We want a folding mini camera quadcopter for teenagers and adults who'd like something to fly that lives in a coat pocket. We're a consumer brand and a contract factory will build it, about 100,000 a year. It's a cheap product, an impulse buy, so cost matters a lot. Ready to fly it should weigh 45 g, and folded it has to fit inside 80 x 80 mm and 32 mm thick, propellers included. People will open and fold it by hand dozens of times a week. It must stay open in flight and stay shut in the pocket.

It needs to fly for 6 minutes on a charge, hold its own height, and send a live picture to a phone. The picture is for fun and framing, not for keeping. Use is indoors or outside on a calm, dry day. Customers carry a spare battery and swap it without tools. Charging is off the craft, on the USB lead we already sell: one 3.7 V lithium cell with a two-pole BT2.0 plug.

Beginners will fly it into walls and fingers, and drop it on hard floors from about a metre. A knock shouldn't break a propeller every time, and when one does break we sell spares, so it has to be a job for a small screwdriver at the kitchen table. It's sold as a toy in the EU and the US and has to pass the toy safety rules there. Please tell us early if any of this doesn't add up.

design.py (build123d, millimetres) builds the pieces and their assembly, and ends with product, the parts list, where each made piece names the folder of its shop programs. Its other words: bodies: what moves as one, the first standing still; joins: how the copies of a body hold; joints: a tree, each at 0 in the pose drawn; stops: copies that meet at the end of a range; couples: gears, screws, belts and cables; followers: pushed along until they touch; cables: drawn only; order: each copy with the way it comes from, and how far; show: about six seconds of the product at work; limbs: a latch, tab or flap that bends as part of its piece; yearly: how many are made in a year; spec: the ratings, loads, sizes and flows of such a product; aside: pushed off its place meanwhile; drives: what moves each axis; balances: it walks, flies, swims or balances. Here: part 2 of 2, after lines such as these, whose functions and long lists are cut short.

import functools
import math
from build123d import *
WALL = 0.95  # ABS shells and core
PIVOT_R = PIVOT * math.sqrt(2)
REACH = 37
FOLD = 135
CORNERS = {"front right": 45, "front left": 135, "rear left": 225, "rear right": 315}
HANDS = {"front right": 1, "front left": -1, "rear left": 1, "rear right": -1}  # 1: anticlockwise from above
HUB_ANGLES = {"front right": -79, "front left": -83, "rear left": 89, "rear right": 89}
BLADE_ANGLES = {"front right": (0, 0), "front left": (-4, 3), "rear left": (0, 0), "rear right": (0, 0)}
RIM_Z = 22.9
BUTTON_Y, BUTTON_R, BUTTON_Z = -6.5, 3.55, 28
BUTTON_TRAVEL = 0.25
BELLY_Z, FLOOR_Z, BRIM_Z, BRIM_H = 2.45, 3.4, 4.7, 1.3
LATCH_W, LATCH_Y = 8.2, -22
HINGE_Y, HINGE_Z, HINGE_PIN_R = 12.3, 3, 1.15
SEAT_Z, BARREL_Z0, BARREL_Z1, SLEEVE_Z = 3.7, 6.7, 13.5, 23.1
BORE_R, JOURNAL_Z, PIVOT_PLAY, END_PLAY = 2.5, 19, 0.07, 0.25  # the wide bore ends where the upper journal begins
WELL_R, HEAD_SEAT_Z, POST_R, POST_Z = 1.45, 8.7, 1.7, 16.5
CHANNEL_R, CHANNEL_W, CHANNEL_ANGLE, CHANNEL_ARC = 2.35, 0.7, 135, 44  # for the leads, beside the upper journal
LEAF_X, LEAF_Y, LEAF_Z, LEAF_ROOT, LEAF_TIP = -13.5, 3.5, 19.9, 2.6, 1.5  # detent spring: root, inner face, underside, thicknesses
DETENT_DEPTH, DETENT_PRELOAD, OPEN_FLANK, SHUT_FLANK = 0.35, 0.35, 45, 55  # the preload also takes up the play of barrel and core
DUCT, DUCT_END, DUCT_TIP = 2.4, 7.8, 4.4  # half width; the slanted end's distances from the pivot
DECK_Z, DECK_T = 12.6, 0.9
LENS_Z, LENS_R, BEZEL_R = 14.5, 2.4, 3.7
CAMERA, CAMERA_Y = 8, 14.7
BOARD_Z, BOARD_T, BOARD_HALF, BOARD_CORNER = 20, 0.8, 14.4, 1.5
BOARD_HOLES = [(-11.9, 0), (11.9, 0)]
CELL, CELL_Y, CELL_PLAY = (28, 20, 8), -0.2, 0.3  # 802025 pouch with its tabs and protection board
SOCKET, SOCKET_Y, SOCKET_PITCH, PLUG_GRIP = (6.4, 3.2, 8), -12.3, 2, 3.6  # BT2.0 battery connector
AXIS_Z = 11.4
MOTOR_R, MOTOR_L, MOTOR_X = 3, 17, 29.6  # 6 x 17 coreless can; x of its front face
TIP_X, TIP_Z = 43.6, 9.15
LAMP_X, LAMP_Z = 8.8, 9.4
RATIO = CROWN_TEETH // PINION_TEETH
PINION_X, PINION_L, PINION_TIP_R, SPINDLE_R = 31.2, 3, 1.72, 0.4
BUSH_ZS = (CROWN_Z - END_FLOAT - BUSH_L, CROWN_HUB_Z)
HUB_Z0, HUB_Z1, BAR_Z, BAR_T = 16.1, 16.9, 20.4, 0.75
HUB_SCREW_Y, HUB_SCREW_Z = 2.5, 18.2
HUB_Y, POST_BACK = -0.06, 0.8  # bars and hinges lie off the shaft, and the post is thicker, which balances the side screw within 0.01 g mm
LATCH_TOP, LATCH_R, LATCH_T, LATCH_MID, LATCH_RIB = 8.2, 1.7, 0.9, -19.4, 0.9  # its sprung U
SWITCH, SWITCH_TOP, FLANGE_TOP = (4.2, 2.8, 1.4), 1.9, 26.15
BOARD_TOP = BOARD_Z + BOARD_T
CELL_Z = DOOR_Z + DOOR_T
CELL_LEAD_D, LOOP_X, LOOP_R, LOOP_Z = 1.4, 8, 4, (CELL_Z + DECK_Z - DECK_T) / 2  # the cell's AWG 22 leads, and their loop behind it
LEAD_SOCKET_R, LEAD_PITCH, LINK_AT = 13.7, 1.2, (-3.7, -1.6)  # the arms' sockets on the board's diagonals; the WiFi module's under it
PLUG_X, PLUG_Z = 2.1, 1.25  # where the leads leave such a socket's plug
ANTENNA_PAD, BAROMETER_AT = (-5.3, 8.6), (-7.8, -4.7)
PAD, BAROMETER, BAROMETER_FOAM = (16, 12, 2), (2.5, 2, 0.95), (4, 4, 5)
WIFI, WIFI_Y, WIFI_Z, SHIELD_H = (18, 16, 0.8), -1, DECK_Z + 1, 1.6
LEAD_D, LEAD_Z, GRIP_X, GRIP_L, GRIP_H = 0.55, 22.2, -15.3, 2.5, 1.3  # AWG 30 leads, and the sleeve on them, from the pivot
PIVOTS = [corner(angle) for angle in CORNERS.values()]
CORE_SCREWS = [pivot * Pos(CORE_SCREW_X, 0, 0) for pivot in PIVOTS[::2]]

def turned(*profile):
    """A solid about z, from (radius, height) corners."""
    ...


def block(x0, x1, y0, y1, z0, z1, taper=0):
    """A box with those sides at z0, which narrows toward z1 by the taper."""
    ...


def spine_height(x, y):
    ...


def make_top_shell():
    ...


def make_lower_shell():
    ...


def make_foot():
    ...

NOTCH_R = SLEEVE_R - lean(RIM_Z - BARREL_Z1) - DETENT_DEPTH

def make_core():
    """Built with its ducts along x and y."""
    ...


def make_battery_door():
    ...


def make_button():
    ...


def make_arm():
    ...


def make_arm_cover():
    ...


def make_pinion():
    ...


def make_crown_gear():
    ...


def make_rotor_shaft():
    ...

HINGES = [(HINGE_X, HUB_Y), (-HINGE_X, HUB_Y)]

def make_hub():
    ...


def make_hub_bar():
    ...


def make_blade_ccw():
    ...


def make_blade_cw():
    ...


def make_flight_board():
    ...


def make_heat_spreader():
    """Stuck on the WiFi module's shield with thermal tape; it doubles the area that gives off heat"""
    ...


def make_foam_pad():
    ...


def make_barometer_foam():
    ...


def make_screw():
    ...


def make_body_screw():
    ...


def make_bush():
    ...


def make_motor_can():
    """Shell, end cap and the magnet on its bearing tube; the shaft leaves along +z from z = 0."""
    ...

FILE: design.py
def make_motor_armature():
    """Shaft, commutator disc and cup winding."""
    tip = PINION_X + PINION_L - MOTOR_X
    with BuildPart() as armature:
        add(turned((0, -15.5), (SPINDLE_R, -15.5), (SPINDLE_R, -14.4), (2.45, -14.4), (2.45, -1.8), (2.15, -1.8), (2.15, -13.1), (SPINDLE_R, -13.1), (SPINDLE_R, tip - 0.1), (SPINDLE_R - 0.1, tip), (0, tip)))
    return armature.part


def make_lamp():
    with BuildPart() as lamp:
        Box(2.4, 3.3, 1.4, align=(Align.CENTER, Align.CENTER, Align.MIN))
        Cylinder(0.9, 3, align=(Align.CENTER, Align.CENTER, Align.MIN))
        fillet(lamp.edges().sort_by(Axis.Z)[-1], 0.8)
    return lamp.part


def make_cell():
    with BuildPart() as cell:
        Box(*CELL, align=(Align.CENTER, Align.CENTER, Align.MIN))
        fillet(cell.edges().filter_by(Axis.X), 1.5)
    return cell.part


def make_battery_socket():
    """Its keyed mouth is at z = 0."""
    with BuildPart() as socket:
        Box(*SOCKET, align=(Align.CENTER, Align.CENTER, Align.MIN))
        add(block(-2.5, 2.5, -1.1, 1.1, 0, 4.5), mode=Mode.SUBTRACT)
        add(block(2.5, 2.9, -0.4, 0.4, 0, 4.5), mode=Mode.SUBTRACT)
    return socket.part


def make_battery_plug():
    with BuildPart() as plug:
        add(block(-2.51, 2.51, -1.11, 1.11, 0, 4.4))
        add(block(2.5, 2.85, -0.35, 0.35, 0, 4.4))
        add(block(-SOCKET[0] / 2, SOCKET[0] / 2, -SOCKET[1] / 2, SOCKET[1] / 2, -PLUG_GRIP, 0))
    return plug.part


def make_lead_socket():
    """A Pico-EZmate socket: the keyed plug is pressed in from above, and its leads leave along +x."""
    with BuildPart() as socket:
        add(block(-2, 2.5, -3.3, 3.3, 0, 0.95))
        add(block(-1.2, PLUG_X, -2.7, 2.7, 0.3, 1), mode=Mode.SUBTRACT)
        add(block(-1.65, -1.2, 0.8, 2, 0.3, 1), mode=Mode.SUBTRACT)
    return socket.part


def make_lead_plug():
    with BuildPart() as plug:
        add(block(-1.21, PLUG_X + 0.01, -2.71, 2.71, 0.3, 1.55))
        add(block(-1.6, -1.2, 0.85, 1.95, 0.3, 1.55))
    return plug.part


def make_camera():
    """It looks along +z from the front of its holder."""
    with BuildPart() as camera:
        Box(CAMERA, CAMERA, 3.5, align=(Align.CENTER, Align.CENTER, Align.MAX))
        add(turned((0, 0), (LENS_R, 0), (LENS_R, 1.2), (LENS_R - 0.2, 1.4), (1.6, 1.4), (0.8, 0.9), (0.5, 1.05), (0, 1.1)))
    return camera.part


def make_wifi_module():
    with BuildPart() as module:
        Box(*WIFI, align=(Align.CENTER, Align.CENTER, Align.MIN))
        add(block(-7, 5, -5.5, 3.5, WIFI[2], WIFI[2] + SHIELD_H))  # shield
        add(block(-5, 5, 5, 7.5, WIFI[2], WIFI[2] + 1.2))  # ribbon socket
    return module.part


def make_lead_sleeve():
    """Shrunk flat on an arm's four leads and pushed into the duct, so that folding doesn't pull at the plug"""
    with BuildPart() as sleeve:
        with BuildSketch(Plane.YZ):
            RectangleRounded(2 * (DUCT - WALL) + 0.04, GRIP_H, 0.35)
            SlotOverall(4 * LEAD_D, LEAD_D + 0.05, mode=Mode.SUBTRACT)
        extrude(amount=GRIP_L)
    return sleeve.part


def make_barometer():
    with BuildPart() as chip:
        Box(*BAROMETER, align=(Align.CENTER, Align.CENTER, Align.MIN))
    return chip.part


def make_power_switch():
    with BuildPart() as switch:
        Box(*SWITCH, align=(Align.CENTER, Align.CENTER, Align.MIN))
        add(turned((0, 0.5), (1.03, 0.5), (1.03, 1.2), (0.83, 1.2), (0.83, SWITCH[2]), (0, SWITCH[2])), mode=Mode.SUBTRACT)
    return switch.part


def make_switch_plunger():
    with BuildPart() as plunger:
        add(turned((0, 0.5 + BUTTON_TRAVEL), (1, 0.5 + BUTTON_TRAVEL), (1, 1.2), (0.8, 1.2), (0.8, SWITCH_TOP), (0, SWITCH_TOP)))
    return plunger.part


# Where the copies stand
UP, DOWN = (0, 0, 1), (0, 0, -1)
UPSIDE_DOWN = Rot(180, 0, 0)
MOTORS = [pivot * Pos(MOTOR_X, 0, AXIS_Z) * Rot(0, 90, 0) for pivot in PIVOTS]
PODS = [pivot * Pos(REACH, 0, 0) for pivot in PIVOTS]
HUBS = [pod * Rot(0, 0, angle) for pod, angle in zip(PODS, HUB_ANGLES.values())]
BLADES = [[hub * Pos(x, y, 0) * Rot(0, 0, math.degrees(math.atan2(y, x)) + angle) for (x, y), angle in zip(HINGES, angles)] for hub, angles in zip(HUBS, BLADE_ANGLES.values())]
HUB_SCREWS = [hub * Pos(0, HUB_SCREW_Y, HUB_SCREW_Z) * Rot(-90, 0, 0) for hub in HUBS]
LEAD_SOCKETS = [*(pivot * Pos(LEAD_SOCKET_R - PIVOT_R, 0, BOARD_TOP) for pivot in PIVOTS), Pos(*LINK_AT, BOARD_Z) * UPSIDE_DOWN]
CONNECTOR = Pos(0, SOCKET_Y, BOARD_Z - SOCKET[2])
SPREADER_Z = WIFI_Z + WIFI[2] + SHIELD_H

if __name__ == "__main__":
    arm, cover, hub, bar, ccw, cw = make_arm(), make_arm_cover(), make_hub(), make_hub_bar(), make_blade_ccw(), make_blade_cw()
    pinion, gear, shaft, bush, can, armature = make_pinion(), make_crown_gear(), make_rotor_shaft(), make_bush(), make_motor_can(), make_motor_armature()
    foot, lamp, sleeve, socket, plug = make_foot(), make_lamp(), make_lead_sleeve(), make_lead_socket(), make_lead_plug()
    short_screw, body_screw = make_screw(), make_body_screw()
    assembly = Compound(children=[
        Location() * make_lower_shell(),  # Lower shell-1
        Location() * make_top_shell(),  # Top shell-1
        Rot(0, 0, 45) * make_core(),  # Core-1
        Location() * make_battery_door(),  # Battery door-1
        Pos(0, BUTTON_Y, 0) * make_button(),  # Button-1
        *[pivot * foot for pivot in PIVOTS],  # Foot
        *[pivot * Pos(0, 0, HEAD_SEAT_Z) * UPSIDE_DOWN * body_screw for pivot in PIVOTS],  # Body screw
        *[place * Pos(0, 0, BELLY_Z) * UPSIDE_DOWN * short_screw for place in CORE_SCREWS],  # Core screw
        *[pivot * arm for pivot in PIVOTS],  # Arm
        *[pivot * cover for pivot in PIVOTS],  # Arm cover
        *[pivot * Pos(TIP_X, 0, TIP_Z) * UPSIDE_DOWN * short_screw for pivot in PIVOTS],  # Cover screw
        *[pivot * Pos(LAMP_X, 0, LAMP_Z) * lamp for pivot in PIVOTS[:2]],  # Front LED
        *[pivot * Pos(LAMP_X, 0, LAMP_Z) * lamp for pivot in PIVOTS[2:]],  # Rear LED
        *[pivot * Pos(GRIP_X, 0, LEAD_Z) * sleeve for pivot in PIVOTS],  # Lead sleeve
        *[motor * can for motor in MOTORS],  # Motor can
        *[motor * armature for motor in MOTORS],  # Motor armature
        *[motor * Pos(0, 0, PINION_X - MOTOR_X) * pinion for motor in MOTORS],  # Pinion
        *[pod * gear for pod in PODS],  # Crown gear
        *[pod * Pos(0, 0, z) * bush for pod in PODS for z in BUSH_ZS],  # Bush
        *[place * shaft for place in HUBS],  # Rotor shaft
        *[place * hub for place in HUBS],  # Propeller hub
        *[place * Pos(0, HUB_Y, 0) * bar for place in HUBS],  # Hub bar
        *[place * short_screw for place in HUB_SCREWS],  # Hub screw
        *[place * Pos(x, y, BAR_Z + BAR_T) * short_screw for place in HUBS for x, y in HINGES],  # Hinge screw
        *[place * ccw for pair in BLADES[0::2] for place in pair],  # Propeller blade CCW
        *[place * cw for pair in BLADES[1::2] for place in pair],  # Propeller blade CW
        Pos(0, 0, BOARD_Z) * make_flight_board(),  # Flight board-1
        *[Pos(x, y, BOARD_TOP) * short_screw for x, y in BOARD_HOLES],  # Board screw
        Pos(0, BUTTON_Y, BOARD_TOP) * make_power_switch(),  # Power switch-1
        Pos(0, BUTTON_Y, BOARD_TOP) * make_switch_plunger(),  # Switch plunger-1
        Pos(*BAROMETER_AT, BOARD_TOP) * make_barometer(),  # Barometer-1
        Pos(*BAROMETER_AT, spine_height(*BAROMETER_AT) - WALL - BAROMETER_FOAM[2]) * make_barometer_foam(),  # Barometer foam-1
        *[place * socket for place in LEAD_SOCKETS],  # Lead socket
        *[place * plug for place in LEAD_SOCKETS],  # Lead plug
        Pos(0, CAMERA_Y, LENS_Z) * Rot(-90, 0, 0) * make_camera(),  # Camera-1
        Pos(0, WIFI_Y, WIFI_Z) * make_wifi_module(),  # WiFi module-1
        Pos(0, 0, SPREADER_Z) * make_heat_spreader(),  # Heat spreader-1
        Pos(0, CELL_Y, DECK_Z - DECK_T - PAD[2]) * make_foam_pad(),  # Foam pad-1
        Pos(0, CELL_Y, CELL_Z) * make_cell(),  # Battery-1
        CONNECTOR * make_battery_socket(),  # Battery socket-1
        CONNECTOR * make_battery_plug(),  # Battery plug-1
    ])


def point(place, x=0, y=0, z=0):
    return [round(v, 3) for v in (place * Pos(x, y, z)).position]


def way(place, x, y, z):
    return [round(v, 5) for v in ((place * Pos(x, y, z)).position - place.position).normalized()]


def arm_lead(body, pivot, socket, pin, start, finish):
    """A stranded lead that turns with the arm as far as the top of its channel; from there a slack span takes up the fold.
    On the bench it is drawn through round a dummy post and tacked to the bore's wall, and the plug is crimped on."""
    lane = (2.5 - pin) * LEAD_D

    def in_barrel(radius, angle, z, slant):
        across, up = math.cos(math.radians(slant)), math.sin(math.radians(slant))
        return body, pivot * Rot(0, 0, angle + math.degrees(lane * across / radius)), (radius, 0, z - lane * up), (0, up, across)

    route = [(body, pivot, spot, (-1, 0, 0)) for spot in (*start, (3.9, lane, 11.4))]
    route += [in_barrel(BORE_R - 0.3, *place) for place in ((8, 13.2, 25), (40, 14.6, 50), (95, 16.3, 50), (CHANNEL_ANGLE - 4, 18.1, 15))]
    route += [in_barrel(CHANNEL_R, CHANNEL_ANGLE, z, 0) for z in (JOURNAL_Z + 0.3, SLEEVE_Z - 0.2)]
    route += [("frame", pivot, spot, heading) for spot, heading in (
        ((-2.3 - lane, 3.4 - 0.6 * lane, 24.5), (-0.5, 1, 0)), ((-5.2, 5.2 - lane, 24), (-1, 0, -0.15)),
        ((-7.9 + lane, 2.5 - 0.5 * lane, 23.6), (-0.4, -1, -0.1)), ((-10.6 + 0.3 * lane, 0.1 - lane, 23), (-1, -0.15, -0.4)),
        ((GRIP_X + GRIP_L, -lane, LEAD_Z), (-1, 0, 0)), ((GRIP_X, -lane, LEAD_Z), (-1, 0, 0)))]
    route += [("frame", socket, (PLUG_X, (pin - 2.5) * LEAD_PITCH, PLUG_Z), (-1, 0, 0))]
    return {"d": LEAD_D, "finish": finish, "through": [[on, point(place, *spot), way(place, *heading)] for on, place, spot, heading in route]}


def wire(d, finish, *route):
    return {"d": d, "finish": finish, "through": [["frame", list(spot), list(heading)] for spot, heading in route]}


STOW = {1: (-70, -103, 88), -1: (-100, -94, 97)}  # by hand of rotor: the hub on its arm, and its two blades, for folding
BLADE_SWING = {1: ((-105, 110), (-96.5, 111)), -1: ((-111, 96.5), (-110, 105))}  # until a blade meets the hub's post or its screw
DOOR_OPEN, LATCH_PRESSED = 95, 8
bodies, joins, joints, stops, couples, drives, limbs, followers, cables, arm_steps, propeller_steps = {"frame": []}, [], [], [], [], [], [], [], [], [], []
stowed, folded, flying = {}, {}, {}

for k, (name, pivot) in enumerate(zip(CORNERS, PIVOTS)):
    n, hand, outward = k + 1, HANDS[name], way(pivot, 1, 0, 0)
    arm_, cover_, can_, armature_, pinion_, gear_, shaft_, hub_, bar_ = (
        f"{piece}-{n}" for piece in ("Arm", "Arm cover", "Motor can", "Motor armature", "Pinion", "Crown gear", "Rotor shaft", "Propeller hub", "Hub bar"))
    led = f"{'Front' if k < 2 else 'Rear'} LED-{k % 2 + 1}"
    lower_bush, upper_bush = f"Bush-{2 * n - 1}", f"Bush-{2 * n}"
    hinge_screws = [f"Hinge screw-{2 * n - 1}", f"Hinge screw-{2 * n}"]
    blades = [f"Propeller blade {'CCW' if hand > 0 else 'CW'}-{k // 2 * 2 + j}" for j in (1, 2)]
    fold, rotor, motor = f"{name} fold", f"{name} rotor", f"{name} motor"

    # The motor can is shut in between arm and cover, whose ribs grip it against turning
    bodies[f"{name} arm"] = [arm_, cover_, f"Cover screw-{n}", led, can_, lower_bush, upper_bush]
    bodies[f"{name} armature"] = [armature_, pinion_]
    bodies[f"{name} propeller"] = [shaft_, gear_, hub_, bar_, f"Hub screw-{n}", *hinge_screws]
    joins += [[cover_, arm_, "press"], [lower_bush, cover_, "press"], [upper_bush, arm_, "press"], [led, cover_, "glue"],
              [pinion_, armature_, "press"], [gear_, shaft_, "press"], [hub_, shaft_, "press"], [f"Foot-{n}", "Lower shell-1", "press"], [f"Lead sleeve-{n}", "Core-1", "press"]]

    # The blades swing freely and are spread by their spin; they are laid back by hand before an arm is folded
    stow = {rotor: STOW[hand][0] - HUB_ANGLES[name]}
    blade_joints = []
    for j, (copy, place, drawn) in enumerate(zip(blades, BLADES[k], BLADE_ANGLES[name])):
        hinge = f"{name} blade {j + 1}"
        bodies[hinge] = [copy]
        stow[hinge] = STOW[hand][1 + j] - drawn
        swing = [angle - drawn for angle in BLADE_SWING[hand][j]]
        stops += [{"joint": hinge, "at": at, "between": [copy, hub_ if end == j else f"Hub screw-{n}"]} for end, at in enumerate(swing)]
        blade_joints.append({"name": hinge, "type": "hinge", "on": f"{name} propeller", "moves": hinge, "at": point(place, z=HUB_Z1), "axis": UP, "range": swing})
    joints += [
        {"name": fold, "type": "hinge", "on": "frame", "moves": f"{name} arm", "at": point(pivot, z=AXIS_Z), "axis": UP, "range": [0, FOLD], "after": stow, "holds_by": ["Core-1", arm_]},
        {"name": rotor, "type": "hinge", "on": f"{name} arm", "moves": f"{name} propeller", "at": point(PODS[k], z=AXIS_Z), "axis": UP},
        {"name": motor, "type": "hinge", "on": f"{name} arm", "moves": f"{name} armature", "at": point(MOTORS[k]), "axis": outward},
        *blade_joints]
    stops += [{"joint": fold, "at": at, "between": [arm_, "Core-1"]} for at in (0, FOLD)]
    couples.append({"follows": motor, "drive": rotor, "ratio": -RATIO, "between": [pinion_, gear_]})
    # 0.27 mN m lasting and 0.45 at full throttle from the motor, through 3 to 1 at 85%; 16,000 rpm
    drives.append({"joint": rotor, "by": [can_, armature_], "rated": 0.0007, "peak": 0.00115, "speed": 96000})

    in_core = Rot(0, 0, -45) * pivot
    ends = [point(in_core, LEAF_X + 0.9, NOTCH_R - DETENT_PRELOAD - 0.04, LEAF_Z - 0.2), point(in_core, 2, LEAF_Y + LEAF_ROOT + 0.2, RIM_Z + 0.2)]
    limbs.append({"name": f"{name} detent", "of": "Core-1", "box": [[pick(v) for v in zip(*ends)] for pick in (min, max)],
                  "at": point(pivot, LEAF_X + 0.9, LEAF_Y + LEAF_ROOT / 2, (LEAF_Z + RIM_Z) / 2), "axis": UP, "range": [0, 4]})
    followers.append({"joint": f"{name} detent", "between": [f"{name} detent", arm_], "toward": -1})

    colours = ("red", "blue") if hand > 0 else ("white", "black")
    starts = [[(MOTOR_X - MOTOR_L, 1.5, 11.6), (LAMP_X, 1.3, 11.6)], [(MOTOR_X - MOTOR_L, 0.7, 12.6), (LAMP_X, 1, 12.6)], *([(LAMP_X - 1.2, y, LAMP_Z + 0.7)] for y in (0.4, -1))]
    for pin, (start, colour) in enumerate(zip(starts, (*colours, "yellow", "green")), 1):
        cables.append(arm_lead(f"{name} arm", pivot, LEAD_SOCKETS[k], pin, start, f"{colour} plastic"))

    arm_steps += [
        {"group": f"{name} motor unit", "steps": [{"put": [can_, armature_]}, {"put": [pinion_], "from": outward, "travel": 6}]},
        {"group": f"{name} spindle", "steps": [{"put": [shaft_]}, {"put": [gear_], "from": DOWN, "travel": 8}]},
        {"group": f"{name} cover", "steps": [{"put": [cover_]}, {"put": [lower_bush, led], "from": UP, "travel": 8}]},
        {"group": f"{name} arm unit", "steps": [
            {"put": [arm_]}, {"put": [upper_bush], "from": DOWN, "travel": 12}, {"put": [f"@{name} motor unit"], "from": DOWN, "travel": 14},
            {"put": [f"@{name} spindle"], "from": DOWN, "travel": 20}, {"put": [f"@{name} cover"], "from": DOWN, "travel": 12}, {"put": [f"Cover screw-{n}"], "from": DOWN, "travel": 10}]},
        {"put": [f"@{name} arm unit"], "from": UP, "travel": 25}]
    propeller_steps += [
        {"group": f"{name} propeller unit", "steps": [
            {"put": [hub_]}, {"put": blades, "from": UP, "travel": 8}, {"put": [bar_], "from": UP, "travel": 5}, {"put": hinge_screws, "from": UP, "travel": 8}]},
        {"put": [f"@{name} propeller unit"], "from": UP, "travel": 15}, {"put": [f"Hub screw-{n}"], "from": way(HUB_SCREWS[k], 0, 0, 1), "travel": 6}]
    stowed.update(stow)
    folded[fold] = FOLD
    flying[rotor] = 1440 * hand

# The button only rests on the plunger, with 0.4 of play under the shell
bodies.update({"button": ["Button-1", "Switch plunger-1"], "door": ["Battery door-1"]})
joins += [[part, "Flight board-1", "solder"] for part in ("Power switch-1", "Barometer-1", "Battery socket-1", *(f"Lead socket-{n}" for n in range(1, 6)))]
joins += [[part, "Core-1", "glue"] for part in ("Camera-1", "WiFi module-1", "Foam pad-1")] + [["Heat spreader-1", "WiFi module-1", "glue"]]
joins += [["Barometer foam-1", "Top shell-1", "glue"]]  # its bare, open-celled end lies on the sensor's vent
joins += [["Battery plug-1", "Battery socket-1", "press"], *([f"Lead plug-{n}", f"Lead socket-{n}", "press"] for n in range(1, 6))]  # friction locks that fingers part
joints += [
    {"name": "button", "type": "slide", "on": "frame", "moves": "button", "at": [0, BUTTON_Y, BUTTON_Z], "axis": DOWN, "range": [0, BUTTON_TRAVEL], "holds_by": ["Power switch-1", "Switch plunger-1"]},
    {"name": "door", "type": "hinge", "on": "frame", "moves": "door", "at": [0, HINGE_Y, HINGE_Z], "axis": [1, 0, 0], "range": [0, DOOR_OPEN], "after": {"door latch": LATCH_PRESSED}, "lifted": True,
     "holds_by": ["Battery door-1", "Lower shell-1"]}]
stops += [{"joint": "button", "at": at, "between": ["Switch plunger-1", "Power switch-1"]} for at in (0, BUTTON_TRAVEL)]
stops += [{"joint": "door", "at": 0, "between": ["Battery door-1", "Core-1"]}, {"joint": "door", "at": DOOR_OPEN, "between": ["Battery door-1", "Lower shell-1"]}]
limbs.append({"name": "door latch", "of": "Battery door-1", "box": [[-LATCH_W, LATCH_Y - 2, 0], [LATCH_W, LATCH_MID, LATCH_TOP + 1]],
              "at": [0, LATCH_MID, LATCH_TOP - LATCH_T / 2], "axis": [1, 0, 0], "range": [0, LATCH_PRESSED]})

# Supply rails
#   VBAT  3.7 V from the 300 mAh 25C cell (7.5 A allowed), by AWG 22 leads and the keyed 9 A plug: 2.6 A in hover, 5.6 A at full throttle
#   +3V0  from the board's regulator, 40 mA: controller, inertial chip, barometer, radio
# Loads
#   Motors (1.5 ohm, 2.45 A if stalled at full voltage): from VBAT through low-side transistors Q1 to Q4, by pins 1 and 2 of each arm's plug.
#     Each has a 50 milliohm shunt on an input of the controller, which holds it to 1.3 A and stops all four 0.2 s after one blocks
#   Arm LEDs: 10 mA each, from VBAT through Q5 (nose) and Q6 (tail), by pins 3 and 4 of that plug; the board's status lamp blinks with the nose
#   WiFi module: 0.25 A from VBAT through the high-side switch Q7, which is off unless the controller pulls its gate down; two serial lines; the camera hangs on its ribbon
#   Power switch: wakes the controller, or stops the motors, cuts the WiFi module and puts it to sleep; so do two idle minutes on the ground
# The cell's leads lie in a loop behind it. It comes out through the door on them, and leaves the whole bay to the fingers that pull its plug
for side, lane, z, slant in ((1, SOCKET_Y, 7.5, 0), (-1, SOCKET_Y - CELL_LEAD_D - 0.05, 4, 0.7)):
    x, top, low = side * SOCKET_PITCH / 2, BOARD_Z - SOCKET[2] - PLUG_GRIP, LOOP_Z - LOOP_R
    cables.append(wire(CELL_LEAD_D, "black rubber", ((x, SOCKET_Y, top), DOWN), ((x + top - low, lane, low), (1, 0, 0)), ((LOOP_X, lane, low), (1, 0, 0)), ((LOOP_X + LOOP_R, lane, LOOP_Z), UP),
                       ((LOOP_X, lane + 0.3, LOOP_Z + LOOP_R), (-1, 0.2, 0)), ((LOOP_X - LOOP_R + 0.5, CELL_Y - CELL[1] / 2, z), (slant, 0.4, -1))))
# The WiFi module's lead lies in a loop, long enough to plug it in before the board goes down
for k, colour in enumerate(("red", "black", "white", "green")):
    x, out, back, level = -3 - k * LEAD_PITCH, WIFI_Y - 6.7 - k * LEAD_D, LINK_AT[1] + (k - 1.5) * LEAD_PITCH, SPREADER_Z + 1.3
    cables.append(wire(LEAD_D, f"{colour} plastic", ((x, out, WIFI_Z + WIFI[2]), UP), ((x + 3, out, level), (1, 0, 0)), ((4, out, level), (1, 0, 0)), ((4 + (back - out) / 2, (out + back) / 2, level), (0, 1, 0)),
                       ((4, back, level), (-1, 0, 0)), ((LINK_AT[0] + PLUG_X, back, BOARD_Z - PLUG_Z), (-1, 0, 0))))
cables += [
    wire(0.2, "#c8822a plastic", ((0, CAMERA_Y - 3.5, LENS_Z), (0, -1, 0)), ((0, WIFI_Y + 7.5, WIFI_Z + 1.4), (0, -1, 0))),  # camera ribbon
    wire(0.6, "grey plastic", ((*ANTENNA_PAD, BOARD_TOP), UP), ((ANTENNA_PAD[0], 6, 23.3), (0, -1, 0)), ((-1, -1, 23.8), (1, 0, 0)), ((13, -1, 23.4), (1, 0, 0))),  # control antenna
    wire(0.8, "grey plastic", ((7.5, WIFI_Y + 6, WIFI_Z + WIFI[2] + 0.4), (0, 1, 0.15)), ((8, 8.5, 15.4), (0, 1, 0.4)), ((5, 10.3, 17), (-1, 0, 0.2)), ((-13, 10.3, 17.4), (-1, 0, 0))),  # WiFi antenna
]

RED, BLACK = "#b41e32 paint", "black plastic"
MOTOR = "coreless brushed DC motor 6 x 17, 3.7 V 1.3 A, 48000 rpm, 0.8 mm shaft"
TACT = "tactile switch 4.2 x 2.8, 1.6 N, 50 mA"


def made(name, material, finish, **more):
    return {name: {"folder": name.lower().replace("propeller ", "").replace(" ", "_"), "material": material, "finish": finish, **more}}


product = {
    "name": "Folding pocket camera quadcopter (toy drone)",
    "yearly": 100000,
    "pieces": {
        **made("Lower shell", "ABS", RED, inside=BLACK),
        **made("Top shell", "ABS", RED),  # its underside is left unpainted
        **made("Core", "ABS", BLACK),
        **made("Battery door", "ABS", BLACK),
        **made("Button", "ABS", "white plastic"),
        **made("Foot", "TPE", "black rubber"),
        **made("Arm", "PA6", BLACK),
        **made("Arm cover", "PA6", BLACK),
        **made("Pinion", "PA6", "white plastic"),
        **made("Crown gear", "acetal (POM)", "white plastic"),
        **made("Rotor shaft", "stainless steel 304", "stainless steel"),
        **made("Propeller hub", "PA6", BLACK),
        **made("Hub bar", "PA6", BLACK),
        **made("Propeller blade CCW", "PA6", "#34363a plastic"),
        **made("Propeller blade CW", "PA6", "#34363a plastic"),
        **made("Flight board", "FR4", "green plastic"),
        **made("Heat spreader", "aluminium 1050-H14", "aluminium"),
        **made("Foam pad", "foam", "dark grey plastic"),
        **made("Barometer foam", "foam", "dark grey plastic"),
        "Body screw": {"bought": "TAPPING 1.4x12"},
        "Cover screw": {"bought": "TAPPING 1.2x4"},
        "Hinge screw": {"bought": "TAPPING 1.2x4"},
        "Core screw": {"bought": "TAPPING 1.2x4"},
        "Board screw": {"bought": "TAPPING 1.2x4"},
        "Hub screw": {"bought": "TAPPING 1.2x4"},
        "Bush": {"bought": "oil-impregnated sintered bronze bush 2 x 3.5 x 1.5", "material": "sintered bronze", "finish": "bronze", "grams": 0.06},
        "Motor can": {"bought": MOTOR, "material": "steel", "finish": "nickel", "grams": 1.6},
        "Motor armature": {"bought": MOTOR, "material": "steel", "finish": "copper", "grams": 0.4},
        "Front LED": {"bought": "LED 1.8 mm, blue, 3 V 10 mA, with leads", "finish": "#2850ff plastic", "grams": 0.05},
        "Rear LED": {"bought": "LED 1.8 mm, red, 2 V 10 mA, with leads", "finish": "#e02020 plastic", "grams": 0.05},
        "Power switch": {"bought": TACT, "finish": "stainless steel", "grams": 0.04},
        "Switch plunger": {"bought": TACT, "finish": BLACK, "grams": 0.01},
        "Lead sleeve": {"bought": "heat-shrink cable sleeve 2.4 mm", "material": "PVC", "finish": BLACK, "grams": 0.01},
        "Lead socket": {"bought": "Pico-EZmate board socket, 4 poles, 1.2 mm pitch, 2 A", "material": "PA6", "finish": BLACK, "grams": 0.04},
        "Lead plug": {"bought": "Pico-EZmate plug, 4 poles, 1.2 mm pitch, 2 A, on stranded AWG 30 flex", "material": "PA6", "finish": "white plastic", "grams": 0.03},
        "Barometer": {"bought": "pressure sensor BMP280, LGA 2.5 x 2", "finish": "stainless steel", "grams": 0.01},
        "Camera": {"bought": "camera module 0.3 MP, 720 x 576, 8 x 8, with ribbon", "finish": BLACK, "grams": 0.5},
        "WiFi module": {"bought": "WiFi video transmitter module 2.4 GHz, 3.7 V 0.9 W", "finish": "#1e4a8c plastic", "grams": 1.6},
        # The thermistor sits on the cell's own protection board, so the plug has two poles
        "Battery": {"bought": "LiPo pouch cell 802025, 3.7 V 300 mAh 25C (1.1 Wh), with protection board and thermistor", "finish": "aluminium", "grams": 8.2},
        "Battery socket": {"bought": "BT2.0 board socket, 2 poles, 9 A", "material": "PA6", "finish": BLACK, "grams": 0.25},
        "Battery plug": {"bought": "BT2.0 plug, 2 poles, 9 A, on AWG 22 leads", "material": "PA6", "finish": BLACK, "grams": 0.25},
    },
    "bodies": bodies, "joins": joins, "joints": joints, "stops": stops, "couples": couples, "drives": drives, "limbs": limbs, "followers": followers, "cables": cables,
    "balances": True,

    "order": [
        {"put": ["Lower shell-1"]},
        {"put": ["Battery door-1"], "from": UP, "travel": 20},
        *arm_steps,
        {"group": "core", "steps": [
            {"put": ["Core-1"]},
            {"put": ["Camera-1"], "path": [[0, -1.4, 0], [0, 0, 15]]},
            {"put": ["WiFi module-1"], "from": UP, "travel": 15},
            {"put": ["Heat spreader-1"], "from": UP, "travel": 10},
            {"put": ["Foam pad-1"], "from": DOWN, "travel": 14}]},
        {"put": ["@core"], "from": UP, "travel": 25},
        {"put": ["Core screw-1", "Core screw-2"], "from": DOWN, "travel": 8},
        {"group": "board", "steps": [
            {"put": ["Flight board-1"]},
            {"put": ["Power switch-1", "Switch plunger-1"], "from": UP, "travel": 5},
            {"put": ["Barometer-1", *(f"Lead socket-{n}" for n in range(1, 5))], "from": UP, "travel": 5},
            {"put": ["Lead socket-5", "Battery socket-1"], "from": DOWN, "travel": 5},
            {"put": ["Lead plug-5"], "from": DOWN, "travel": 5}]},
        {"put": ["@board"], "from": UP, "travel": 15},
        {"put": ["Board screw-1", "Board screw-2"], "from": UP, "travel": 10},
        {"put": [f"Lead {part}-{n}" for part in ("plug", "sleeve") for n in range(1, 5)], "from": UP, "travel": 6},
        {"group": "lid", "steps": [{"put": ["Top shell-1"]}, {"put": ["Button-1", "Barometer foam-1"], "from": DOWN, "travel": 15}]},
        {"put": ["@lid"], "from": UP, "travel": 15},
        {"put": [f"Body screw-{n}" for n in range(1, 5)], "from": DOWN, "travel": 24},
        {"put": [f"Foot-{n}" for n in range(1, 5)], "from": DOWN, "travel": 5},
        *propeller_steps,
        {"put": ["Battery plug-1", "Battery-1"], "from": DOWN, "travel": 18, "aside": {"Battery door-1": [0, 0, -30]}}],
    "show": [
        {"move": stowed, "seconds": 0.6},
        {"move": folded, "seconds": 1.1},
        {"move": dict.fromkeys(folded, 0), "seconds": 1.1},
        {"move": dict.fromkeys(stowed, 0), "seconds": 0.5},
        {"move": {"button": BUTTON_TRAVEL}, "seconds": 0.2},
        {"move": {"button": 0}, "light": True, "seconds": 0.2},
        {"move": flying, "seconds": 2.5, "steady": True}],
    "spec": {"grams": 45, "volts": 3.7, "watts": 9.5, "run_hours": 0.1, "use": "toy", "rpm": 13000},
}
